**Background**

A builder of machining fixtures for small cast housings needs an air-powered lever clamp. Its arm comes down on the casting and swings up out of the way, so that an operator or robot can load from above. The builder buys under a yearly supply agreement and fits the clamps in rows. Its fixtures provide the valve, throttles, switches and pressure monitoring.

**Goals**

- Clamping force of 44 kgf (430 N) at 6 kgf/cm², arm level, friction not counted.
- Size class: 40 mm bore, 25 mm stroke, piston speed up to 500 mm/s.
- Clamping point at least 48 mm from the cylinder axis.
- When open, nothing stands more than 35 mm from the axis on the work side.
- Castings whose clamped face varies by ±2 mm must still be held.
- One million cycles between overhauls, with seals changed on a bench using hand tools.

**Constraints**

- Width at most 58 mm along the row. Height at most 165 mm above the mounting face, throughout the swing. Mass at most 0.75 kg.
- Mounting: four M8 screws on a 40 mm square, from below.
- Air: two R1/8 taper fittings, both on the side away from the work. Filtered air without oil, 0.7 MPa working, 1.0 MPa at most.
- The buyer's 4 mm round magnetic switches must slide into the clamp and read both end positions.
- Surroundings: 5 to 60 °C, fine chips and coolant mist.
- Volume 3,000 a year, at a selling price near 85 euros.

The maker is a general pneumatics firm with machining, grinding, press, sheet-metal, welding and assembly departments. Its regular suppliers cover castings, forgings, extrusions, plastics, rubber, heat treatment and surface coatings.

---

**What the air gives and the nose needs**

A 40 mm piston has 1,257 mm². At 6 kgf/cm² (0.588 MPa) it pushes with 739 N, so 430 N at the nose needs a lever ratio of about 0.58. I put the rod 20 mm and the clamping point 34 mm from the arm's middle pivot: 739 × 20/34 = 435 N.

The strength case is 1.0 MPa: 1,257 N at the rod and 739 N at the nose. Both push the arm up, so its support pulls down with 1,996 N.

**Getting the arm out of the way in 25 mm**

| Choice | Option | Result |
|---|---|---|
| Arm support | Fixed pivot, slot at the rod | 23 mm of drop on a 20 mm lever opens it atan(23/20) = 49°. The nose still reaches 55 mm from the axis; the limit is 35 |
| | **Arm pinned to the rod, rocking on two links** | Opens to 73° above level |
| Cylinder body | Milled from solid bar | Fits, but every switch groove needs its own undercutting pass |
| | **Extruded section** | Grooves come with the bar; the die is shared by 3,000 a year |
| Covers | Screwed on | Fits within 58 mm width, but adds eight tapped holes and screws |
| | **Held by internal rings** | Two turned grooves; opens with pliers |

Pin A joins rod and arm, B arm and links, C links and a bracket. C stands 20 mm from the rod axis, the same as A to B. The 27 mm links are therefore upright when the arm is level, and clamping puts almost no side load on the rod. Level comes at 23 mm of stroke. The last 2 mm carry the clamping point 3.3 mm lower, which covers a low casting.

**Stacking the cylinder**

From the foot, the piston rests at 9 mm, its stack is 14 mm, the stroke 25 mm, the bumper 2 mm, and the rod cover reaches 10 mm down from the top. That makes a 60 mm body. Its 52 mm width is close to the least that the M8 pattern allows: the 10.5 mm counterbores leave 0.75 mm outside them.

The wall behind the side recesses is 2.6 mm at the bore and 2.1 mm at the cover seats, giving 1.0 × 20.5/2.1 = 9.8 MPa at full pressure. The body's roughly 65 cm³ weigh 175 g in aluminium. Steel would weigh 510 g and break the mass limit.

Each port meets the bore through a 2.5 mm drilling beside its cover. Stepped piston ends keep both drillings open. At 500 mm/s the air passes the lower one at 0.5 × 1,257/4.9 = 128 m/s.

**Keeping chips out and the rod straight**

The air carries no oil, so the rod runs in a self-lubricating bush. A seal with a wiper lip sits outside it, leaving the bush in the grease. The rod's full diameter ends 0.5 mm above the boss when drawn in, so the wiper never leaves it. A 9.3 mm tongue in the arm's 9.5 mm fork stops the rod turning.

**Arm, links and pins at 1.0 MPa**

- Arm, at the fork's root: 1,257 N × 14 mm on two 4.75 × 19 mm cheeks gives a little over 30 MPa.
- Links, across an eye: 998 N/(7 × 2.5 mm²) = 57 MPa.
- Bracket screws: 998 N each, against about 6.7 kN of preload from 8 N m.

The bracket's foot bends most: 998 N × 10.5 mm/83 mm³ = 126 MPa, below C45's yield of at least 300 MPa; fatigue is still to be worked out. Wear sets the other sizes. At 0.7 MPa each link hole carries 699 N on 9 × 1.9 mm, or 41 MPa. That calls for steel parts and hardened, greased pins. An aluminium arm would carry the load but would want bushes, and its nose would dent.

The fork floor comes within 11 mm of pin A. The tongue's corner would swing at about 11.4 mm, so it is cut back by 2.5 mm and clears by 0.5 mm. The open arm clears the bracket's eye by 1.8 mm.

**How each piece is made at 3,000 a year**

| Piece | Material | Process | What that asks |
|---|---|---|---|
| Body | 6063-T6 | Extruded, sawn, machined, honed, hard anodised | Constant outside section |
| Covers, piston, magnet holder | 6061-T6 | Turned | Fits cut in one chucking |
| Rod | C45 | Turned, milled, ground, hard chromed | Plain running length |
| Arm, bracket | C45 | Milled, reamed, nickel plated | Pin holes plugged in plating |
| Links | C45 | Stamped, reamed, nickel plated | Flat; holes 0.02 mm over for the plating |
| Pins | Stainless 420 | Turned, hardened, ground | Straight, with two grooves |
| Bumpers | Nitrile | Die cut from strip | Flat, one thickness |

Bought parts are the seals, bush, guide ring, ring magnet, retaining rings, circlips and screws.

**Air and switches**

The fixture's two hoses meet the ports on the rear rib: the lower port clamps, the upper one releases. Grooves on each side of the rib take the 4 mm switches, which read a magnet in the piston. The clamp has no cable of its own.

**Building it and opening it again**

1. Fit bush, seals and bumpers to the covers.
2. Fit the piston seal, stack magnet, guide ring, holder and rod on the piston, and bolt them together with the small O-ring under the bolt's head.
3. Fit the rear cover, then the piston from above, then the rod cover, each cover with its ring.
4. Hang the links on the bracket and screw it down. Two pilots place it, so nothing is set by hand.
5. Turn the tongue's cut corner toward the bracket, set the arm on, and fit pins and circlips.

For new seals, shut off the air and vent both hoses, then undo steps 5 to 2 with pliers and hexagon keys; the bush and bumpers stay in their covers.

**Check against the brief**

| Target | Verdict |
|---|---|
| 44 kgf, friction not counted | Met: 435 N, or 44.3 kgf |
| 40 mm bore, 25 mm stroke | Met |
| 500 mm/s | To be tested. On opening, the nose arrives at about 1.7 m/s, so the throttles matter |
| Reach 48 mm | Met: 54 mm |
| Open clearance 35 mm | Met: 29 mm, at the bracket's eye |
| ±2 mm casting | Met: 3.3 mm in hand below level; a high one stops the arm about 3° above it |
| One million cycles | To be tested |
| Seals changed with hand tools | Met: pliers and hexagon keys |
| Width 58, height 165 mm | Met: 52 mm, and about 146 mm at the highest point of the swing |
| Mass 0.75 kg | Met without the check valve: fixed parts 325, piston and rod 135, arm and pins 187, links 17, about 665 g. This is over the 578 g budgeted: 87 g to shed or have agreed |
| Mounting and fittings | Met: M8 on 40 mm, and plain fittings up to 20 mm across. The check valve called for below has still to find room: the lower port's axis is only 10 mm above the foot |
| Switches | Fit met, 4 mm in 4.2 mm grooves; switching to be tested |
| 1.0 MPa | To be tested. Screws and bolt apart, the highest stress I find in the aluminium is under the rod's shoulder, with bolt preload and thrust together: 7,507 N/51.8 mm² = 145 MPa, below the 240 MPa yield of 6061-T6 |
| Temperature, chips, coolant | To be tested |
| Price | Not costed; quotes must settle it. The extruded body, stamped links, die-cut bumpers and ring-held covers serve it |

Weak spots still open:

- With friction, 430 N needs an estimated 0.66 MPa, still to be tested.
- The pivots have grease but no seals. Unless they last a run in chips, they need sealing rings.
- At full stroke the bush and guide ring are only 11 mm apart at their centres. Upright links help, but the nose's drag and the cut load the bush; unless a sum clears it, it must be longer.
- Behind the recesses, the cover-ring grooves leave about 0.9 mm of wall. Its bending under 1,320 N must be worked out, and the recesses made shallower if it fails.
- The arm binds if the tongue is fitted the wrong way round; its other corner must be cut too.

The gravest bars release: air alone holds the clamp shut, so a burst hose during a cut could let the casting fly. Holding it then is a need that this design misses. Before release, the lower port must get a piloted check valve with a hand vent, tested to keep the air in until the fixture's pressure monitoring has stopped the machine. Still to be worked out are a valve that clears the fixture's plate and weighs no more than the 85 g left, its pilot line from the release side, and a vent within reach, because the trapped air must be let out before the covers come off. The model has neither valve nor vent. I must also ask the buyer how the fixture keeps fingers from under the closing arm.

design.py (build123d, millimetres) builds the pieces and their assembly, and ends with product, the parts list, where each made piece names the folder of its shop programs. Its other words: bodies: what moves as one, the first standing still; joins: how the copies of a body hold; joints: a tree, each at 0 in the pose drawn; flexible: thin and springy; stops: copies that meet at the end of a range; loops: pins that close a linkage; cables: drawn only; order: each copy with the way it comes from, and how far; show: about six seconds of the product at work; stands: false if it is held, hung or bolted down; mounted: what a wall, door or bench holds; yearly: how many are made in a year; spec: the ratings, loads, sizes and flows of such a product; drives: what moves each axis; tools: tool points with their payload.

FILE: design.py
"""Pneumatic lever clamp: a compact cylinder of 40 mm bore and 25 mm stroke with a link clamp on its rod."""
from math import acos, atan2, cos, degrees, hypot, pi, radians, sin, tan

from build123d import *


# Cylinder
BORE = 40  # H8, honed to Ra 0.2 under its hard coat
STROKE = 25
WORKING_BAR = 7  # the top of its working range
HIGHEST_BAR = 10
EDGE = 0.3  # broken edges and lead-ins of holes
LEAD_IN = 0.5  # on bosses, spigots and the tongue
SLIP = 0.04  # play of a pin or spigot, taken off the shaft

# Body: the extruded section
BODY_W = 52
BODY_H = 60
BODY_CORNER = 2.3
SECTION_R = 0.4
RECESS_W = 21  # switch recess on three faces, split by a fin
RECESS_DEPTH = 3.4
RECESS_LIP = 2
RECESS_UNDERCUT = 1.8
FIN_W = 2
RIB_REACH = 33  # port rib, from the rod axis
RIB_FACE_W = 17.5
RIB_TAPER = 4.7
GROOVE_X = 12.5  # switch grooves beside the rib
GROOVE_D, GROOVE_MOUTH = 4.2, 3.2  # C-slot for 4 mm round switches, whose set screw jacks them against both lips
GROOVE_DEPTH = 4.8
RIB_W = 2 * GROOVE_X - GROOVE_MOUTH  # each flank of the rib runs on into the inner lip of a groove

# Body: mounting holes, M8 on a 40 mm square
HOLE_PITCH = 40
MOUNT_THREAD, MOUNT_PITCH, MOUNT_DRILL = 8, 1.25, 6.8
MOUNT_THREAD_DEPTH = 20
MOUNT_DRILL_DEPTH, DRILL_POINT = 31, 140
COUNTERBORE_D = 10.5
COUNTERBORE_DEPTH = 8
SCREW_THREAD, SCREW_PITCH, SCREW_DRILL = 6, 1, 5  # the two holes under the bracket are M6 at the top
SCREW_THREAD_DEPTH = 16
PILOT_SEAT_D, PILOT_SEAT_DEPTH = 10, 2  # H8, at the mouths of those two holes, for the pilots of the bracket

# Body: ports, Rp1/8 to ISO 7-1, for R1/8 taper fittings, which seal in the thread
PORT_THREAD, PORT_PITCH, PORT_DRILL = 9.73, 0.907, 8.6
PORT_MOUTH = 12.4
PORT_THREAD_DEPTH = 9
PORT_DEPTH = 10.5
PORT_Z = (10, 44.5)  # clamp, release
PASSAGE_D = 2.5
PASSAGE_Z = (10, 47)  # each opens beside its cover

# Cover seats and their rings, DIN 472 41 x 1.75
SEAT_D = 41
SEAT_MOUTH, SEAT_LEAD = 0.45, 0.8  # lead-ins for the O-ring: across, along
SEAT_CONE = 0.8  # stops the cover, and leads the piston seal into the bore
SEAT_PLAY = 0.2
RING_LIP = 1.5
RING_T = 1.75
RING_GROOVE_D, RING_GROOVE_W = 43.5, 1.85
RING_BACK, RING_TIP, RING_LUG, RING_EYE = 4, 2.2, 5.9, 2.5
RING_EYE_ANGLE = 25
COVER_FACE = RING_LIP + RING_T

# Covers
COVER_D = SEAT_D - 0.08
REAR_COVER_T = 4.75
REAR_BOSS_D, REAR_BOSS_H = 27, 2.25  # clears the eyes of the ring while pliers close it
REAR_HOLLOW_D, REAR_HOLLOW_DEPTH = 22, 4.5
ROD_COVER_T = 6.75
BOSS_D = 26
BOSS_H = 6.5
ORING_BORE, ORING_CORD = 38, 1.5
ORING_ROOT_D, ORING_GROOVE_W = 38.6, 2
ORING_AT = 2.4  # from the inner face of a cover
BUMPER_D, BUMPER_BORE, BUMPER_T = 32, 22, 2
BUMPER_SUNK = 1  # in the rear cover
BUMPER_VENT = 4  # lets the air in under a piston that lies on the bumper
BUMPER_SEAT_D = BUMPER_D + 0.1
COLLAR_D, COLLAR_H = BUMPER_BORE - 0.1, 1  # under the rod cover: centres its bumper, and backs the shoulder of the bush

# Rod guide: the seal and wiper at the mouth of the boss, and the bush behind it, in the grease
BUSH_D, BUSH_L = 18, 8  # wrapped bush to ISO 3547, in an H7 seat
BUSH_PRESS = 0.06
BUSH_ROOM = 0.3  # the longest bush, 0.25 over, stays clear of the seal groove
BUSH_LEAD = 0.8  # lead-in of its seat
ROD_PASS_D = 16.4
ROD_SEAL_D, ROD_SEAL_H, ROD_SEAL_GROOVE_W = 20.5, 3, 3.3
ROD_SEAL_LIP, ROD_SEAL_HEEL = 0.6, 1.3
ROD_SEAL_SQUEEZE = 0.25  # how far each lip stands past its face when free
MOUTH_D, MOUTH_H = 18.6, 1  # the rim that keeps the seal in; the bush passes it, and the wiper fills it
WIPER_PLAY, WIPER_SLOPE = 0.1, 0.4  # in the mouth; the fall of its top, away from the rod

# Piston, in two parts with the magnet and the guide ring between them
PISTON_D = 39.6
PISTON_T = 8
RELIEF_D = 36  # keeps the ports open at both ends of the stroke
PISTON_RELIEF, HOLDER_RELIEF = 2, 1.5
PISTON_SEAL_BORE, PISTON_SEAL_H, PISTON_GROOVE_W = 31, 3, 3.3
PISTON_SEAL_AT = 5
PISTON_SEAL_R, PISTON_SEAL_WAIST, PISTON_SEAL_HOLLOW_R = 0.9, 1.4, 1.3
PISTON_SEAL_SQUEEZE = 0.35  # at the bore, and as much at the root of its groove
MAGNET_D, MAGNET_BORE, MAGNET_T = 34, 26, 3
MAGNET_PLAY = 0.2
GUIDE_BORE, GUIDE_W, GUIDE_SPLIT = 37, 3, 1
HUB_D, HUB_H = MAGNET_BORE - MAGNET_PLAY, MAGNET_T + MAGNET_PLAY
HOLDER_T = 2.8
BOLT_THREAD, BOLT_PITCH, BOLT_DRILL, BOLT_L = 8, 1.25, 6.8, 25
BOLT_HEAD_D, BOLT_HOLE_D = 17.92, 8.4  # ISO 10642
BOLT_SUNK = 0.2
GASKET_BORE, GASKET_CORD = 10, 1.5
GASKET_SEAT_D, GASKET_SEAT_DEPTH = 12.7, 4.9  # makes a three-cornered groove with the head of the bolt

# Rod
ROD_D = 16  # the length that runs in the bush
ROD_PLAY = 0.07  # 0.04 of it is filled by the chrome
SPIGOT_D, SPIGOT_L = 12, 5.5
ROD_THREAD_DEPTH, ROD_DRILL_DEPTH = 19, 23
ROD_END_D = 14  # the end that stands out of the boss with the rod drawn in
ROD_PROUD = 0.5  # the full diameter ends above the boss, so that the wiper never leaves it
ROD_CONE = 1.7  # leads the rod through its seal
TONGUE_T = 9.3
TONGUE_ABOVE, TONGUE_BELOW = 9.5, 15.5  # from pin A
TONGUE_ROOT_R = 2
TONGUE_TIP = (0.6, 1.6)  # chamfer: across, along
TONGUE_RELIEF = 2.5  # chamfer of the corner that swings past the floor of the fork

# Linkage: A joins rod and arm, B arm and links, C links and bracket
A_Z = BODY_H + 22.5
C_Y, C_Z = HOLE_PITCH / 2, BODY_H + 18.5
ARM_PINS = 20
LINK_PINS = 27
PIN_D = 9
PIN_END = 1.3
PIN_CHAMFER = 0.5
SIDE_PLAY = 0.15

# Arm
ARM_W = 19
ARM_L = 72
ARM_TAIL = 8.5
ARM_CHAMFER = 1.1
ARM_END_CHAMFER = 0.4
FORK_W = 9.5
FORK_DEPTH = 22.5
FORK_CROWN = 3  # the floor of the fork swells round pin B, which leaves that hole a wall of half its diameter
CLAMP_POINT = 34  # from pin B, where the lever gives the rated force

# Links
LINK_T = 2.5
LINK_EYE_D = 16
LINK_SHANK = 13
LINK_BLEND = 6
LINK_ROLL = 0.4
LINK_HOLE_D = PIN_D + 0.02  # reamed over size by what the nickel takes

# Bracket
FOOT_W = 12.5
FOOT_T = 7
LUG_EYE_R = 9  # the head of the lug, between the links, leaves the hole of pin C a wall of half its diameter
LUG_BLEND = 8
LUG_ROOT_R = 1
ARCH_D, ARCH_H, ARCH_R = 38, 4.3, 3  # hollow under the foot, round the boss
PILOT_D, PILOT_H = PILOT_SEAT_D - 2 * SLIP, 1.8  # one round each screw; together they place the bracket and keep it square
SCREW_HOLE_D = 6.6
SCREW_L = 20
SCREW_HEAD_D, SCREW_HEAD_H = 10, 6
SCREW_CHAMFER = 0.6
KEY, KEY_DEPTH = 5, 3.3  # hexagon socket of the screws and of the piston bolt

# Circlips of the pins, DIN 471 9 x 1
CLIP_T = 1
CLIP_GROOVE_D, CLIP_GROOVE_W = 8.6, 1.1
CLIP_BACK, CLIP_LUG, CLIP_EYE, CLIP_GAP = 1.7, 3.3, 1.5, 1.5
CLIP_EYE_ANGLE = 25
CLIP_HEADINGS = {"A": -90, "B": 90, "C": 72}  # where the eyes point, in degrees from +y

# Heights with the rod drawn in
REAR_FACE_Z = COVER_FACE + REAR_COVER_T
FRONT_FACE_Z = BODY_H - COVER_FACE - ROD_COVER_T
PISTON_Z = REAR_FACE_Z + BUMPER_T - BUMPER_SUNK
HOLDER_Z = PISTON_Z + PISTON_T + HUB_H
ROD_Z = HOLDER_Z + HOLDER_T
SEAT_DEPTHS = (REAR_FACE_Z + SEAT_PLAY, BODY_H - FRONT_FACE_Z + SEAT_PLAY)
ROD_COVER_H = ROD_COVER_T + BOSS_H
REAR_COVER_H = REAR_COVER_T + REAR_BOSS_H
ROD_SEAL_AT = ROD_COVER_H - MOUTH_H - ROD_SEAL_GROOVE_W  # from the inner face of the cover
BUSH_AT = ROD_SEAL_AT - BUSH_ROOM - BUSH_L
ROD_STEP = FRONT_FACE_Z + ROD_COVER_H + ROD_PROUD + ROD_CONE - ROD_Z
ROD_PIN = A_Z - ROD_Z
ROD_TOP = ROD_PIN + TONGUE_ABOVE
LUG_PIN = C_Z - BODY_H
LUG_TOP = LUG_PIN + LUG_EYE_R
FOOT_BACK = BODY_W / 2 - C_Y
FOOT_FRONT = FOOT_BACK - FOOT_W
CROWN_R = ((ARM_W / 2) ** 2 + FORK_CROWN**2) / (2 * FORK_CROWN)
CROWN_Y = FORK_DEPTH - ARM_TAIL - FORK_CROWN + CROWN_R
ROD_PIN_GRIP = ARM_W + 2 * SIDE_PLAY
LINK_PIN_GRIP = ARM_W + 2 * (LINK_T + 2 * SIDE_PLAY)

ON_FLOOR = (Align.CENTER, Align.CENTER, Align.MIN)
HANGING = (Align.CENTER, Align.CENTER, Align.MAX)


def linkage(stroke):
    """The angles of arm and links from +y, in degrees, with the rod out by stroke."""
    rise = C_Z - A_Z - stroke
    span = hypot(C_Y, rise)
    arm = atan2(rise, C_Y) + acos((ARM_PINS**2 + span**2 - LINK_PINS**2) / (2 * ARM_PINS * span))
    link = atan2(ARM_PINS * sin(arm) - rise, ARM_PINS * cos(arm) - C_Y)
    return degrees(arm), degrees(link)


ARM_OPEN, LINK_OPEN = linkage(0)
ARM_SHUT, LINK_SHUT = linkage(STROKE)
LEVEL_STROKE = C_Z + LINK_PINS - A_Z  # the arm lies level on the work, and the rest of the stroke is in hand
B_Y, B_Z = ARM_PINS * cos(radians(ARM_OPEN)), A_Z + ARM_PINS * sin(radians(ARM_OPEN))


def turned(profile):
    """The half section of a round piece, from its (radius, z) corners."""
    with BuildSketch(Plane.XZ) as half:
        with BuildLine():
            Polyline(*profile, close=True)
        make_face()
    return half.sketch


def ring_cut(inner_d, outer_d, z, width):
    """The half section of a groove that begins at z."""
    return turned([(inner_d / 2, z), (outer_d / 2, z), (outer_d / 2, z + width), (inner_d / 2, z + width)])


def pin_hole(length, diameter=PIN_D):
    """The half section of a reamed pivot hole, chamfered at both mouths."""
    r, z = diameter / 2, length / 2
    return turned([(0, -z), (r + EDGE, -z), (r, EDGE - z), (r, z - EDGE), (r + EDGE, z), (0, z)])


def circles(shape, diameter, z):
    """The round edges of that diameter at that height."""
    round_edges = shape.edges().filter_by(GeomType.CIRCLE)
    return [e for e in round_edges if abs(2 * e.radius - diameter) < 1e-3 and abs(e.arc_center.Z - z) < 1e-3]


def body_section():
    """The outside of the extrusion."""
    half = BODY_W / 2
    with BuildSketch() as section:
        Rectangle(BODY_W, BODY_W)
        chamfer(section.vertices(), BODY_CORNER)
        with PolarLocations(half, 3, angular_range=270):
            with Locations((0, (RECESS_W + FIN_W) / 4), (0, -(RECESS_W + FIN_W) / 4)):
                Rectangle(2 * RECESS_DEPTH, (RECESS_W - FIN_W) / 2, mode=Mode.SUBTRACT)
            with Locations(*[(-(RECESS_DEPTH + RECESS_LIP) / 2, side * RECESS_W / 2) for side in (1, -1)]):
                Rectangle(RECESS_DEPTH - RECESS_LIP, 2 * RECESS_UNDERCUT, mode=Mode.SUBTRACT)
        flank = [(RIB_FACE_W / 2, -RIB_REACH), (RIB_W / 2, RIB_TAPER - RIB_REACH), (RIB_W / 2, -half)]
        Polygon(*flank, *[(-x, y) for x, y in reversed(flank)], align=None)
        with Locations(*[Location((side * GROOVE_X, GROOVE_DEPTH - GROOVE_D / 2 - half), -90) for side in (1, -1)]):
            Circle(GROOVE_D / 2, mode=Mode.SUBTRACT)
            Rectangle(GROOVE_DEPTH, GROOVE_MOUTH, align=(Align.MIN, Align.CENTER), mode=Mode.SUBTRACT)
        fillet(section.vertices(), SECTION_R)
    return section.sketch


def make_body():
    corner = HOLE_PITCH / 2
    free = [(side * corner, -corner) for side in (1, -1)]
    covered = [(side * corner, corner) for side in (1, -1)]
    foot, top = Plane.XY.rotated((0, 180, 0)), Plane.XY.offset(BODY_H)
    with BuildPart() as body:
        extrude(body_section(), BODY_H)
        Cylinder(BORE / 2, BODY_H, align=ON_FLOOR, mode=Mode.SUBTRACT)
        # At each end a seat for the cover, with lead-ins for the seals, and a groove for the ring
        for z, inward, depth in ((0, 1, SEAT_DEPTHS[0]), (BODY_H, -1, SEAT_DEPTHS[1])):
            seat = [(0, 0), (SEAT_D / 2 + SEAT_MOUTH, 0), (SEAT_D / 2, SEAT_LEAD), (SEAT_D / 2, RING_LIP), (RING_GROOVE_D / 2, RING_LIP),
                    (RING_GROOVE_D / 2, RING_LIP + RING_GROOVE_W), (SEAT_D / 2 + SEAT_MOUTH, RING_LIP + RING_GROOVE_W),
                    (SEAT_D / 2, RING_LIP + RING_GROOVE_W + SEAT_LEAD), (SEAT_D / 2, depth - SEAT_CONE), (BORE / 2, depth), (0, depth)]
            revolve(turned([(r, z + inward * d) for r, d in seat]), mode=Mode.SUBTRACT)
        for face, spots in ((foot, free + covered), (top, free)):
            with Locations(*[face.location * Pos(spot) for spot in spots]):
                CounterSinkHole(COUNTERBORE_D / 2, COUNTERBORE_D / 2 + EDGE, COUNTERBORE_DEPTH, counter_sink_angle=90)
                Cylinder(MOUNT_THREAD / 2, MOUNT_THREAD_DEPTH, align=HANGING, mode=Mode.SUBTRACT)
                Cylinder(MOUNT_DRILL / 2, MOUNT_DRILL_DEPTH, align=HANGING, mode=Mode.SUBTRACT)
                with Locations((0, 0, -MOUNT_DRILL_DEPTH)):
                    Cone(0, MOUNT_DRILL / 2, MOUNT_DRILL / 2 / tan(radians(DRILL_POINT / 2)), align=HANGING, mode=Mode.SUBTRACT)
        with Locations(*[(x, y, BODY_H) for x, y in covered]):
            CounterSinkHole(PILOT_SEAT_D / 2, PILOT_SEAT_D / 2 + EDGE, PILOT_SEAT_DEPTH, counter_sink_angle=90)
            with Locations((0, 0, -PILOT_SEAT_DEPTH)):
                CounterSinkHole(SCREW_THREAD / 2, SCREW_THREAD / 2 + EDGE, SCREW_THREAD_DEPTH - PILOT_SEAT_DEPTH, counter_sink_angle=90)
            Hole(SCREW_DRILL / 2)
        rib = Plane.XZ.offset(RIB_REACH)
        with Locations(*[rib.location * Pos(0, z) for z in PORT_Z]):
            CounterSinkHole(PORT_THREAD / 2, PORT_MOUTH / 2, PORT_THREAD_DEPTH, counter_sink_angle=90)
            Hole(PORT_DRILL / 2, PORT_DEPTH)
        with Locations(*[rib.location * Pos(0, z) for z in PASSAGE_Z]):
            Hole(PASSAGE_D / 2, RIB_REACH)
    return body.part


def cover_profile(thickness, boss_d, height):
    """The outside of a cover, from its inner face at z = 0 to the top of its boss."""
    r, boss = COVER_D / 2, boss_d / 2
    return [(r - (SEAT_D - BORE) / 2, 0), (r, SEAT_CONE), (r, thickness - EDGE), (r - EDGE, thickness), (boss, thickness),
            (boss, height - LEAD_IN), (boss - LEAD_IN, height)]


def guide_profile():
    """The bore of the rod cover from the top of its boss: mouth, seat of the bush with its lead-in and shoulder, and rod passage."""
    mouth, seat, passage = MOUTH_D / 2, BUSH_D / 2, ROD_PASS_D / 2
    return [(mouth + EDGE, ROD_COVER_H), (mouth, ROD_COVER_H - EDGE), (mouth, ROD_SEAL_AT), (seat, ROD_SEAL_AT - BUSH_LEAD),
            (seat, BUSH_AT), (passage, BUSH_AT), (passage, -COLLAR_H)]


def make_rod_cover():
    with BuildPart() as cover:
        revolve(turned([(0, 0), *cover_profile(ROD_COVER_T, BOSS_D, ROD_COVER_H), (0, ROD_COVER_H)]))
        Cylinder(COLLAR_D / 2, COLLAR_H, align=HANGING)
        revolve(turned([(0, ROD_COVER_H), *guide_profile(), (0, -COLLAR_H)]), mode=Mode.SUBTRACT)
        revolve(ring_cut(ROD_D, ROD_SEAL_D, ROD_SEAL_AT, ROD_SEAL_GROOVE_W), mode=Mode.SUBTRACT)
        revolve(ring_cut(ORING_ROOT_D, SEAT_D, ORING_AT - ORING_GROOVE_W / 2, ORING_GROOVE_W), mode=Mode.SUBTRACT)
        chamfer(circles(cover, ROD_PASS_D, -COLLAR_H) + circles(cover, COLLAR_D, -COLLAR_H), EDGE)
    return cover.part


def make_rear_cover():
    with BuildPart() as cover:
        revolve(turned([(0, 0), *cover_profile(REAR_COVER_T, REAR_BOSS_D, REAR_COVER_H), (0, REAR_COVER_H)]))
        Cylinder(BUMPER_SEAT_D / 2, BUMPER_SUNK, align=ON_FLOOR, mode=Mode.SUBTRACT)
        Cylinder(REAR_HOLLOW_D / 2, REAR_HOLLOW_DEPTH, align=ON_FLOOR, mode=Mode.SUBTRACT)
        revolve(ring_cut(ORING_ROOT_D, SEAT_D, ORING_AT - ORING_GROOVE_W / 2, ORING_GROOVE_W), mode=Mode.SUBTRACT)
    return cover.part


def bumper_outline():
    with BuildSketch() as outline:
        Circle(BUMPER_D / 2)
        Circle(BUMPER_BORE / 2, mode=Mode.SUBTRACT)
        Rectangle(BUMPER_VENT, BUMPER_D, align=(Align.CENTER, Align.MAX), mode=Mode.SUBTRACT)
    return outline.sketch


def make_bumper():
    with BuildPart() as bumper:
        extrude(bumper_outline(), BUMPER_T)
    return bumper.part


def make_piston():
    top = PISTON_T + HUB_H
    with BuildPart() as piston:
        Cylinder(RELIEF_D / 2, PISTON_RELIEF, align=ON_FLOOR)
        with Locations((0, 0, PISTON_RELIEF)):
            Cylinder(PISTON_D / 2, PISTON_T - PISTON_RELIEF, align=ON_FLOOR)
        Cylinder(HUB_D / 2, top, align=ON_FLOOR)
        revolve(ring_cut(PISTON_SEAL_BORE, BORE, PISTON_SEAL_AT - PISTON_GROOVE_W / 2, PISTON_GROOVE_W), mode=Mode.SUBTRACT)
        with Locations((0, 0, top)):
            CounterSinkHole(SPIGOT_D / 2, SPIGOT_D / 2 + EDGE, HUB_H, counter_sink_angle=90)
        with Locations(Rot(180, 0, 0)):
            CounterSinkHole(BOLT_HOLE_D / 2, BOLT_HEAD_D / 2 + BOLT_SUNK, counter_sink_angle=90)
            Hole(GASKET_SEAT_D / 2, GASKET_SEAT_DEPTH)
        chamfer(circles(piston, RELIEF_D, 0) + circles(piston, PISTON_D, PISTON_RELIEF) + circles(piston, HUB_D, top), EDGE)
    return piston.part


def make_magnet_holder():
    """A cup over the magnet; the face that bears on the hub of the piston lies at z = 0."""
    with BuildPart() as holder:
        Cylinder(RELIEF_D / 2, HOLDER_T, align=ON_FLOOR)
        Cylinder(PISTON_D / 2, HOLDER_T - HOLDER_RELIEF, align=ON_FLOOR)
        Cylinder(GUIDE_BORE / 2, MAGNET_T, align=HANGING)
        Cylinder((MAGNET_D + MAGNET_PLAY) / 2, MAGNET_T, align=HANGING, mode=Mode.SUBTRACT)
        Hole(SPIGOT_D / 2)
        chamfer(circles(holder, RELIEF_D, HOLDER_T) + circles(holder, GUIDE_BORE, -MAGNET_T), EDGE)
        chamfer(circles(holder, MAGNET_D + MAGNET_PLAY, -MAGNET_T), EDGE)
        chamfer(circles(holder, SPIGOT_D, HOLDER_T), LEAD_IN)
    return holder.part


def rod_profile():
    """The outside of the rod as turned, from the spigot to the tip; its shoulder lies at z = 0."""
    spigot, shank, end = (SPIGOT_D - SLIP) / 2, (ROD_D - ROD_PLAY) / 2, ROD_END_D / 2
    across, along = TONGUE_TIP
    return [(spigot - LEAD_IN, -SPIGOT_L), (spigot, LEAD_IN - SPIGOT_L), (spigot, 0), (shank - EDGE, 0), (shank, EDGE),
            (shank, ROD_STEP - ROD_CONE), (end, ROD_STEP), (end, ROD_TOP - along), (end - across, ROD_TOP)]


def make_rod():
    with BuildPart() as rod:
        revolve(turned([(0, -SPIGOT_L), *rod_profile(), (0, ROD_TOP)]))
        with BuildSketch(Plane.XZ):
            with Locations(*[(side * (TONGUE_T + ROD_D) / 2, ROD_PIN - TONGUE_BELOW) for side in (1, -1)]):
                RectangleRounded(ROD_D, 2 * (TONGUE_ABOVE + TONGUE_BELOW), TONGUE_ROOT_R, align=(Align.CENTER, Align.MIN))
        extrude(amount=ROD_D, both=True, mode=Mode.SUBTRACT)
        with BuildSketch(Plane.XZ) as tip:
            with Locations(*[(side * TONGUE_T / 2, ROD_TOP) for side in (1, -1)]):
                RegularPolygon(LEAD_IN, 4)
        extrude(tip.sketch, amount=ROD_D, both=True, mode=Mode.SUBTRACT)
        with BuildSketch(Plane.YZ):
            with Locations((ROD_END_D / 2, ROD_TOP)):
                RegularPolygon(TONGUE_RELIEF, 4)
        extrude(amount=TONGUE_T, both=True, mode=Mode.SUBTRACT)
        revolve(Pos(0, 0, ROD_PIN) * Rot(0, 90, 0) * pin_hole(TONGUE_T), Axis((0, 0, ROD_PIN), (1, 0, 0)), mode=Mode.SUBTRACT)
        with Locations(Location((0, 0, -SPIGOT_L), (180, 0, 0))):
            CounterSinkHole(BOLT_THREAD / 2, BOLT_THREAD / 2 + EDGE, ROD_THREAD_DEPTH, counter_sink_angle=90)
            Hole(BOLT_DRILL / 2, ROD_DRILL_DEPTH)
    return rod.part


def make_arm():
    """Pin A lies on the x axis, and the nose points to +y."""
    middle = ARM_L / 2 - ARM_TAIL
    with BuildPart() as arm:
        with BuildSketch(Plane.XZ.offset(ARM_TAIL)) as bar:
            Rectangle(ARM_W, ARM_W)
            chamfer(bar.vertices(), ARM_CHAMFER)
        extrude(amount=-ARM_L)
        for view, size in ((Plane.XY, (ARM_W, ARM_L)), (Plane.YZ, (ARM_L, ARM_W))):
            with BuildSketch(view.shift_origin((0, middle, 0))) as ends:
                Rectangle(*size)
                chamfer(ends.vertices(), ARM_END_CHAMFER)
            extrude(amount=ARM_W, both=True, mode=Mode.INTERSECT)
        with BuildSketch(Plane.YZ):
            with Locations((FORK_DEPTH / 2 - ARM_TAIL, 0)):
                Rectangle(FORK_DEPTH, ARM_W)
            with Locations((CROWN_Y, 0)):
                Circle(CROWN_R, mode=Mode.SUBTRACT)
        extrude(amount=FORK_W / 2, both=True, mode=Mode.SUBTRACT)
        for y in (0, ARM_PINS):
            revolve(Pos(0, y, 0) * Rot(0, 90, 0) * pin_hole(ARM_W), Axis((0, y, 0), (1, 0, 0)), mode=Mode.SUBTRACT)
    return arm.part


def link_outline():
    with BuildSketch() as outline:
        Rectangle(LINK_SHANK, LINK_PINS, align=(Align.CENTER, Align.MIN))
        with Locations((0, 0), (0, LINK_PINS)):
            Circle(LINK_EYE_D / 2)
        fillet([v for v in outline.vertices() if abs(abs(v.X) - LINK_SHANK / 2) < 1e-3 and 0 < v.Y < LINK_PINS], LINK_BLEND)
    return outline.sketch


def make_link():
    """Pin C lies on the z axis; the outer face has the rolled edge of a stamping."""
    with BuildPart() as link:
        extrude(link_outline(), LINK_T)
        fillet(link.faces().sort_by(Axis.Z)[-1].edges(), LINK_ROLL)
        for y in (0, LINK_PINS):
            revolve(Pos(0, y, LINK_T / 2) * pin_hole(LINK_T, LINK_HOLE_D), Axis((0, y, 0), (0, 0, 1)), mode=Mode.SUBTRACT)
    return link.part


def foot_outline():
    """The foot of the bracket from above, about the middle between its screws."""
    x, front, back = BODY_W / 2, FOOT_FRONT, FOOT_BACK
    return [(-x, front), (x, front), (x, back - BODY_CORNER), (x - BODY_CORNER, back), (BODY_CORNER - x, back), (-x, back - BODY_CORNER)]


def make_bracket():
    with BuildPart() as bracket:
        with BuildSketch():
            Polygon(*foot_outline(), align=None)
        extrude(amount=FOOT_T)
        # The lug: a stem as wide as the foot, and an eye round pin C
        with BuildSketch(Plane.YZ) as lug:
            with Locations((FOOT_FRONT, 0)):
                Rectangle(FOOT_W, LUG_PIN, align=(Align.MIN, Align.MIN))
            with Locations((0, LUG_PIN)):
                Circle(LUG_EYE_R)
            fillet(lug.vertices().filter_by_position(Axis.Y, FOOT_T, LUG_PIN, inclusive=(False, False)), LUG_BLEND)
        extrude(amount=ARM_W / 2, both=True)
        roots = bracket.edges().filter_by(Axis.Y).group_by(Axis.Z)[-1].filter_by_position(Axis.X, -ARM_W, ARM_W)
        fillet(roots, LUG_ROOT_R)
        with BuildSketch(Plane.XZ.offset(C_Y)) as arch:
            Rectangle(ARCH_D / 2, ARCH_H, align=(Align.MIN, Align.MIN))
            fillet(arch.vertices().sort_by_distance((ARCH_D, ARCH_D))[0], ARCH_R)
        revolve(axis=Axis((0, -C_Y, 0), (0, 0, 1)), mode=Mode.SUBTRACT)
        with GridLocations(HOLE_PITCH, 0, 2, 1):
            Cylinder(PILOT_D / 2, PILOT_H, align=HANGING)
            with Locations((0, 0, FOOT_T)):
                Hole(SCREW_HOLE_D / 2)
        chamfer(circles(bracket, PILOT_D, -PILOT_H), EDGE)
        revolve(Pos(0, 0, LUG_PIN) * Rot(0, 90, 0) * pin_hole(ARM_W), Axis((0, 0, LUG_PIN), (1, 0, 0)), mode=Mode.SUBTRACT)
    return bracket.part


def pin_length(grip):
    return grip + 2 * (CLIP_GROOVE_W + PIN_END)


def grooved_pin(grip):
    """A pivot pin along z, about its middle, with grip between its two grooves."""
    with BuildPart() as pin:
        Cylinder((PIN_D - SLIP) / 2, pin_length(grip))
        chamfer(pin.edges().filter_by(GeomType.CIRCLE), PIN_CHAMFER)
        for z in (grip / 2, -grip / 2 - CLIP_GROOVE_W):
            revolve(ring_cut(CLIP_GROOVE_D, PIN_D, z, CLIP_GROOVE_W), mode=Mode.SUBTRACT)
    return pin.part


def make_rod_pin():
    return grooved_pin(ROD_PIN_GRIP)


def make_link_pin():
    return grooved_pin(LINK_PIN_GRIP)


# Bought parts


def make_circlip():
    """DIN 471; its eyes point to +y."""
    inner = CLIP_GROOVE_D / 2
    eye_r, offset = inner + CLIP_LUG / 2, CLIP_BACK / 4
    eye = Vector(0, eye_r).rotate(Axis.Z, -CLIP_EYE_ANGLE)
    back_r = inner + CLIP_BACK - offset
    way = eye - Vector(0, -offset)
    flank = atan2(way.Y, way.X) - acos((back_r - CLIP_LUG / 2) / way.length)
    out = Vector(cos(flank), sin(flank))
    side = [Vector(0, -offset) + out * back_r, eye + out * CLIP_LUG / 2, eye + Vector(0, CLIP_LUG / 2)]
    with BuildPart() as clip:
        with BuildSketch():
            with Locations((0, -offset)):
                Circle(back_r)
            Polygon(*[(p.X, p.Y) for p in side], *[(-p.X, p.Y) for p in reversed(side)], align=None)
            with Locations((eye.X, eye.Y), (-eye.X, eye.Y)):
                Circle(CLIP_LUG / 2)
                Circle(CLIP_EYE / 2, mode=Mode.SUBTRACT)
            Circle(inner, mode=Mode.SUBTRACT)
            Rectangle(CLIP_GAP, 2 * PIN_D, align=(Align.CENTER, Align.MIN), mode=Mode.SUBTRACT)
        extrude(amount=CLIP_T)
    return clip.part


def make_cover_ring():
    """DIN 472; its eyes point to -y."""
    outer = RING_GROOVE_D / 2
    eye_r = outer - RING_LUG / 2 - EDGE
    eye = Vector(0, -eye_r).rotate(Axis.Z, RING_EYE_ANGLE)
    with BuildPart() as ring:
        with BuildSketch():
            Circle(outer)
            with Locations((0, (RING_TIP - RING_BACK) / 2)):
                Circle(outer - (RING_TIP + RING_BACK) / 2, mode=Mode.SUBTRACT)
            Polygon((0, 0), (-2 * eye.X, 2 * eye.Y), (2 * eye.X, 2 * eye.Y), align=None, mode=Mode.SUBTRACT)
            with Locations((eye.X, eye.Y), (-eye.X, eye.Y)):
                Circle(RING_LUG / 2 - EDGE)
                Circle(RING_EYE / 2, mode=Mode.SUBTRACT)
        extrude(amount=RING_T)
    return ring.part


def o_ring(bore, cord):
    with BuildPart() as ring:
        Torus((bore + cord) / 2, cord / 2)
    return ring.part


def make_cover_o_ring():
    return o_ring(ORING_BORE, ORING_CORD)


def make_piston_gasket():
    return o_ring(GASKET_BORE, GASKET_CORD)


def make_rod_seal():
    """Seal and wiper in one, drawn free: a U-cup that opens toward the pressure, at z = 0, with a lip on its back that faces the dirt."""
    inner, outer, neck = ROD_D / 2, ROD_SEAL_D / 2, (MOUTH_D - WIPER_PLAY) / 2
    inner_lip, outer_lip, tip = inner - ROD_SEAL_SQUEEZE, outer + ROD_SEAL_SQUEEZE, ROD_SEAL_H + MOUTH_H
    cup = [(inner_lip, 0), (inner_lip + ROD_SEAL_LIP, 0), ((inner + outer) / 2, ROD_SEAL_H - ROD_SEAL_HEEL),
           (outer_lip - ROD_SEAL_LIP, 0), (outer_lip, 0), (outer, ROD_SEAL_H)]
    wiper = [(neck, ROD_SEAL_H), (neck, tip - WIPER_SLOPE), (inner, tip), (inner_lip, tip), (inner + ROD_SEAL_SQUEEZE, ROD_SEAL_H)]
    with BuildPart() as seal:
        revolve(turned(cup + wiper))
    return seal.part


def make_piston_seal():
    """A two-way seal with a waist, drawn free, about its middle plane."""
    inner, outer = PISTON_SEAL_BORE / 2 - PISTON_SEAL_SQUEEZE, BORE / 2 + PISTON_SEAL_SQUEEZE
    with BuildPart() as seal:
        with BuildSketch(Plane.XZ):
            with Locations(((inner + outer) / 2, 0)):
                RectangleRounded(outer - inner, PISTON_SEAL_H, PISTON_SEAL_R)
                with GridLocations(0, PISTON_SEAL_WAIST + 2 * PISTON_SEAL_HOLLOW_R, 1, 2):
                    Circle(PISTON_SEAL_HOLLOW_R, mode=Mode.SUBTRACT)
        revolve()
    return seal.part


def sleeve(outer_d, inner_d, length):
    with BuildPart() as part:
        Cylinder(outer_d / 2, length, align=ON_FLOOR)
        Hole(inner_d / 2)
        chamfer(part.edges().filter_by(GeomType.CIRCLE), EDGE)
    return part.part


def make_rod_bush():
    return sleeve(BUSH_D + BUSH_PRESS, ROD_D, BUSH_L)


def make_magnet_ring():
    return sleeve(MAGNET_D, MAGNET_BORE, MAGNET_T)


def make_guide_ring():
    with BuildPart() as ring:
        add(sleeve(BORE - 2 * SLIP, GUIDE_BORE, GUIDE_W))
        Box(GUIDE_SPLIT, BORE, 2 * GUIDE_W, align=(Align.CENTER, Align.MAX, Align.CENTER), mode=Mode.SUBTRACT)
    return ring.part


def make_bracket_screw():
    with BuildPart() as screw:
        Cylinder(SCREW_HEAD_D / 2, SCREW_HEAD_H, align=ON_FLOOR)
        Cylinder(SCREW_THREAD / 2, SCREW_L, align=HANGING)
        chamfer(circles(screw, SCREW_HEAD_D, SCREW_HEAD_H) + circles(screw, SCREW_THREAD, -SCREW_L), SCREW_CHAMFER)
        with BuildSketch(Plane.XY.offset(SCREW_HEAD_H)):
            RegularPolygon(KEY / 2, 6, major_radius=False)
        extrude(amount=-KEY_DEPTH, mode=Mode.SUBTRACT)
    return screw.part


def make_piston_bolt():
    r, head = BOLT_THREAD / 2, BOLT_HEAD_D / 2
    with BuildPart() as bolt:
        revolve(turned([(0, 0), (head, 0), (r, r - head), (r, SCREW_CHAMFER - BOLT_L), (r - SCREW_CHAMFER, -BOLT_L), (0, -BOLT_L)]))
        with BuildSketch():
            RegularPolygon(KEY / 2, 6, major_radius=False)
        extrude(amount=-KEY_DEPTH, mode=Mode.SUBTRACT)
    return bolt.part


def on_pin(x, y, z, heading=90):
    """On a pin, at x: z points outward along the pin, and y lies at heading degrees from +y."""
    outward = Vector(1 if x >= 0 else -1, 0, 0)
    along = Vector(0, cos(radians(heading)), sin(radians(heading)))
    return Plane((x, y, z), along.cross(outward), outward).location


def upside_down(z):
    return Location((0, 0, z), (0, 180, 0))


ARM_PLACE = Location((0, 0, A_Z), (ARM_OPEN, 0, 0))
GASKET_DEPTH = GASKET_SEAT_DEPTH - (GASKET_SEAT_D - GASKET_BORE - GASKET_CORD) / 2

if __name__ == "__main__":
    link, link_pin, circlip, screw = make_link(), make_link_pin(), make_circlip(), make_bracket_screw()
    ring, cover_o_ring, bumper = make_cover_ring(), make_cover_o_ring(), make_bumper()
    sides = (-1, 1)
    assembly = Compound(children=[
        Location() * make_body(),  # Body-1
        upside_down(REAR_FACE_Z) * make_rear_cover(),  # Rear cover-1
        Pos(0, 0, FRONT_FACE_Z) * make_rod_cover(),  # Rod cover-1
        *[Pos(0, 0, z) * ring for z in (RING_LIP, BODY_H - COVER_FACE)],  # Cover ring
        *[Pos(0, 0, z) * cover_o_ring for z in (REAR_FACE_Z - ORING_AT, FRONT_FACE_Z + ORING_AT)],  # Cover O-ring
        *[Pos(0, 0, z) * bumper for z in (REAR_FACE_Z - BUMPER_SUNK, FRONT_FACE_Z - BUMPER_T)],  # Bumper
        Pos(0, 0, FRONT_FACE_Z + BUSH_AT) * make_rod_bush(),  # Rod bush-1
        Pos(0, 0, FRONT_FACE_Z + ROD_SEAL_AT + ROD_SEAL_GROOVE_W - ROD_SEAL_H) * make_rod_seal(),  # Rod seal-1
        Pos(0, 0, PISTON_Z) * make_piston(),  # Piston-1
        Pos(0, 0, PISTON_Z + PISTON_SEAL_AT) * make_piston_seal(),  # Piston seal-1
        Pos(0, 0, PISTON_Z + GASKET_DEPTH) * make_piston_gasket(),  # Piston gasket-1
        upside_down(PISTON_Z + BOLT_SUNK) * make_piston_bolt(),  # Piston bolt-1
        Pos(0, 0, PISTON_Z + PISTON_T) * make_magnet_ring(),  # Magnet ring-1
        Pos(0, 0, HOLDER_Z - GUIDE_W) * make_guide_ring(),  # Guide ring-1
        Pos(0, 0, HOLDER_Z) * make_magnet_holder(),  # Magnet holder-1
        Pos(0, 0, ROD_Z) * make_rod(),  # Rod-1
        Pos(0, C_Y, BODY_H) * make_bracket(),  # Bracket-1
        *[Pos(side * HOLE_PITCH / 2, C_Y, BODY_H + FOOT_T) * screw for side in sides],  # Bracket screw
        ARM_PLACE * make_arm(),  # Arm-1
        *[on_pin(side * (ARM_W / 2 + SIDE_PLAY), C_Y, C_Z, LINK_OPEN) * link for side in sides],  # Link
        on_pin(0, 0, A_Z) * make_rod_pin(),  # Rod pin-1
        *[on_pin(0, y, z) * link_pin for y, z in ((B_Y, B_Z), (C_Y, C_Z))],  # Link pin
        *[on_pin(side * ROD_PIN_GRIP / 2, 0, A_Z, CLIP_HEADINGS["A"]) * circlip for side in sides],  # Circlip
        *[on_pin(side * LINK_PIN_GRIP / 2, B_Y, B_Z, CLIP_HEADINGS["B"]) * circlip for side in sides],  # Circlip
        *[on_pin(side * LINK_PIN_GRIP / 2, C_Y, C_Z, CLIP_HEADINGS["C"]) * circlip for side in sides],  # Circlip
    ])

X, UP, DOWN = [1, 0, 0], [0, 0, 1], [0, 0, -1]
LEFT = [-1, 0, 0]
ALONG_ARM = [0, cos(radians(ARM_OPEN)), sin(radians(ARM_OPEN))]
OFF_WORK = [0, -ALONG_ARM[2], ALONG_ARM[1]]
CLAMP_AT = list((ARM_PLACE * Pos(0, ARM_PINS + CLAMP_POINT, -ARM_W / 2)).position)
NEWTONS_A_BAR = 0.1 * pi * BORE**2 / 4
THRUST, PEAK_THRUST = round(WORKING_BAR * NEWTONS_A_BAR), round(HIGHEST_BAR * NEWTONS_A_BAR)
CLAMP_KGF = 44
CLAMP_FORCE = round(9.81 * CLAMP_KGF)
LINKS = [("left", -(ARM_W + LINK_T) / 2), ("right", (ARM_W + LINK_T) / 2)]
NICKEL = "nickel"

product = {
    "name": "Pneumatic lever clamp, 40 mm bore",
    "yearly": 3000,
    "pieces": {
        "Body": {"folder": "body", "material": "aluminium 6063-T6", "finish": "aluminium"},
        "Rod cover": {"folder": "rod_cover", "material": "aluminium 6061-T6", "finish": "aluminium"},
        "Rear cover": {"folder": "rear_cover", "material": "aluminium 6061-T6", "finish": "aluminium"},
        "Bumper": {"folder": "bumper", "material": "rubber NBR", "finish": "black rubber"},
        "Piston": {"folder": "piston", "material": "aluminium 6061-T6", "finish": "aluminium"},
        "Magnet holder": {"folder": "magnet_holder", "material": "aluminium 6061-T6", "finish": "aluminium"},
        "Rod": {"folder": "rod", "material": "steel C45", "finish": "chrome"},
        "Bracket": {"folder": "bracket", "material": "steel C45", "finish": NICKEL},
        "Arm": {"folder": "arm", "material": "steel C45", "finish": NICKEL},
        "Link": {"folder": "link", "material": "steel C45", "finish": NICKEL},
        "Rod pin": {"folder": "rod_pin", "material": "stainless steel 420", "finish": "stainless steel"},
        "Link pin": {"folder": "link_pin", "material": "stainless steel 420", "finish": "stainless steel"},
        "Bracket screw": {"bought": f"ISO4762 M{SCREW_THREAD}x{SCREW_L}", "finish": NICKEL},
        "Piston bolt": {"bought": f"ISO10642 M{BOLT_THREAD}x{BOLT_L}", "finish": "blackened steel"},
        "Cover O-ring": {"bought": f"ORING {ORING_BORE}x{ORING_CORD}", "material": "rubber NBR"},
        "Piston gasket": {"bought": f"ORING {GASKET_BORE}x{GASKET_CORD}", "material": "rubber NBR"},
        "Circlip": {"bought": "external circlip DIN 471 9 x 1", "material": "spring steel", "finish": NICKEL, "flexible": True},
        "Cover ring": {"bought": "internal circlip DIN 472 41 x 1.75", "material": "spring steel", "finish": "blackened steel", "flexible": True},
        # The bush has a tinned steel back; only its running layer is bronze, filled with PTFE
        "Rod bush": {"bought": f"wrapped self-lubricating bush {ROD_D} x {BUSH_D} x {BUSH_L}", "material": "phosphor bronze", "finish": "steel"},
        "Rod seal": {"bought": f"pneumatic rod seal with wiper lip {ROD_D} x {ROD_SEAL_D} x {ROD_SEAL_H + MOUTH_H} NBR", "material": "rubber NBR", "finish": "black rubber"},
        "Piston seal": {"bought": f"two-way pneumatic piston seal {BORE} x {PISTON_SEAL_BORE} x {PISTON_SEAL_H} NBR", "material": "rubber NBR", "finish": "black rubber"},
        "Guide ring": {"bought": "split piston guide ring 40 x 37 x 3", "material": "acetal (POM)", "finish": "white plastic"},
        "Magnet ring": {"bought": "bonded NdFeB ring magnet 34 x 26 x 3, axial", "material": "bonded NdFeB", "finish": "dark grey plastic", "grams": 7},
    },
    # All three greased pins float in their holes; each is counted with the arm or the bracket
    "bodies": {
        "cylinder": ["Body-1"],
        "piston": ["Piston-1", "Piston seal-1", "Piston gasket-1", "Piston bolt-1", "Magnet ring-1", "Guide ring-1", "Magnet holder-1", "Rod-1"],
        "arm": ["Arm-1", "Rod pin-1", "Link pin-1", "Circlip-1", "Circlip-2", "Circlip-3", "Circlip-4"],
        "left link": ["Link-1"],
        "right link": ["Link-2"],
    },
    "joins": [
        ["Rod bush-1", "Rod cover-1", "press"],
        ["Bumper-1", "Rear cover-1", "glue"],
        ["Bumper-2", "Rod cover-1", "glue"],
        ["Piston bolt-1", "Rod-1", "glue"],  # thread locker, and 10 N m
        *[[f"Bracket screw-{n}", "Body-1", "glue"] for n in (1, 2)],  # thread locker, and 8 N m
        # Rings and circlips are sprung into their grooves with pliers, not pushed home
        *[[f"Cover ring-{n}", "Body-1", "snap"] for n in (1, 2)],
        *[[f"Circlip-{n}", pin, "snap"] for n, pin in enumerate(["Rod pin-1"] * 2 + ["Link pin-1"] * 2 + ["Link pin-2"] * 2, 1)],
    ],
    "joints": [
        {"name": "stroke", "type": "slide", "on": "cylinder", "moves": "piston", "at": [0, 0, FRONT_FACE_Z + BUSH_AT + BUSH_L / 2], "axis": UP, "range": [0, STROKE]},
        {"name": "pivot A", "type": "hinge", "on": "piston", "moves": "arm", "at": [0, 0, A_Z], "axis": LEFT, "range": [0, round(ARM_OPEN - ARM_SHUT, 1)]},
        *[{"name": f"pivot C {side}", "type": "hinge", "on": "cylinder", "moves": f"{side} link", "at": [x, C_Y, C_Z], "axis": LEFT,
           "range": [0, round(LINK_OPEN - 90, 1)]} for side, x in LINKS],
    ],
    "loops": [{"between": [f"{side} link", "arm"], "at": [x, B_Y, B_Z], "axis": X} for side, x in LINKS],  # pivot B
    "stops": [
        {"joint": "stroke", "at": 0, "between": ["Piston-1", "Bumper-1"]},
        {"joint": "stroke", "at": STROKE, "between": ["Magnet holder-1", "Bumper-2"]},
    ],
    # The thrust is that of the clamping stroke; the return stroke, on the ring round the rod, gives 84% of it
    "drives": [{"joint": "stroke", "by": ["Body-1", "Piston-1"], "rated": THRUST, "peak": PEAK_THRUST, "speed": 500, "brake": False}],
    "tools": [{"on": "Arm-1", "at": CLAMP_AT, "payload_kg": CLAMP_KGF}],
    # Supply: filtered air at 1.5 to 7 bar, 10 at most, from the 5/2 valve of the fixture. The lower port clamps and the upper one
    # releases. There is no electric part: reed switches in the grooves and the stop circuit belong to the fixture.
    "cables": [],
    "order": [
        {"group": "rear cover", "steps": [
            {"put": ["Rear cover-1"]},
            {"put": ["Bumper-1"], "from": UP, "travel": 10},
            {"put": ["Cover O-ring-1"], "from": UP, "travel": 10}]},
        {"group": "rod cover", "steps": [
            {"put": ["Rod cover-1"]},
            {"put": ["Rod bush-1"], "from": UP, "travel": 20},
            {"put": ["Rod seal-1"], "from": UP, "travel": 12},
            {"put": ["Bumper-2"], "from": DOWN, "travel": 10},
            {"put": ["Cover O-ring-2"], "from": DOWN, "travel": 10}]},
        {"group": "piston", "steps": [
            {"put": ["Piston-1"]},
            {"put": ["Piston seal-1"], "from": DOWN, "travel": 12},
            {"put": ["Magnet ring-1"], "from": UP, "travel": 10},
            {"put": ["Guide ring-1"], "from": UP, "travel": 10},
            {"put": ["Magnet holder-1"], "from": UP, "travel": 12},
            {"put": ["Rod-1"], "from": UP, "travel": 12},
            {"put": ["Piston gasket-1"], "from": DOWN, "travel": 10},
            {"put": ["Piston bolt-1"], "from": DOWN, "travel": 30}]},
        {"group": "bracket", "steps": [
            {"put": ["Bracket-1"]},
            {"put": ["Link pin-2"], "from": LEFT, "travel": 45},
            {"put": ["Link-1"], "from": LEFT, "travel": 20},
            {"put": ["Link-2"], "from": X, "travel": 20},
            {"put": ["Circlip-5"], "from": LEFT, "travel": 20},
            {"put": ["Circlip-6"], "from": X, "travel": 20}]},
        {"put": ["Body-1"]},
        {"put": ["@rear cover"], "from": DOWN, "travel": 15},
        {"put": ["Cover ring-1"], "from": DOWN, "travel": 10},
        {"put": ["@piston"], "from": UP, "travel": 60},
        {"put": ["@rod cover"], "from": UP, "travel": 50},
        {"put": ["Cover ring-2"], "from": UP, "travel": 40},
        {"put": ["@bracket"], "from": UP, "travel": 40},
        {"put": ["Bracket screw-1", "Bracket screw-2"], "from": UP, "travel": 45},
        {"put": ["Arm-1"], "from": ALONG_ARM, "travel": 45},  # the relieved corner of the tongue faces the bracket
        {"put": ["Rod pin-1", "Link pin-1"], "from": LEFT, "travel": 35},
        {"put": ["Circlip-1", "Circlip-3"], "from": LEFT, "travel": 15},
        {"put": ["Circlip-2", "Circlip-4"], "from": X, "travel": 15},
    ],
    "show": [
        {"move": {"stroke": LEVEL_STROKE}, "seconds": 1.2},
        {"move": {"stroke": LEVEL_STROKE}, "seconds": 0.8},
        {"move": {"stroke": 0}, "seconds": 1.2},
        {"move": {"stroke": STROKE}, "seconds": 1.4},
        {"move": {"stroke": 0}, "seconds": 1.4},
    ],
    "stands": False,
    "mounted": ["Body-1"],  # bolted to its fixture by the four M8 holes
    "spec": {
        "grams": 578,
        "size": [BODY_W, None, None],
        "mates": [["Body-1", "G1/8"], ["Body-1", "M8"], ["Body-1", f"holes {HOLE_PITCH}"]],  # Rp1/8 has the sizes of G1/8
        "work": [{"drive": "stroke", "by": "fluid", "out": "pivot A", "travel": 62, "newtons": CLAMP_FORCE * CLAMP_POINT, "rated": THRUST}],
        # At the highest pressure; the work bears on the nose of the arm, and the links carry only tension
        "loads": [{"in": "Body-1", "bar": HIGHEST_BAR}, {"joint": "stroke", "newtons": PEAK_THRUST},
                  {"on": "Arm-1", "newtons": round(PEAK_THRUST * ARM_PINS / CLAMP_POINT), "way": OFF_WORK, "at": CLAMP_AT}],
        "flows": [{"of": "air", "bar": HIGHEST_BAR, "in": [0, 1 - RIB_REACH, port], "out": [0, 1 - BORE / 2, passage], "bore": PASSAGE_D}
                  for port, passage in zip(PORT_Z, PASSAGE_Z)],
    },
}
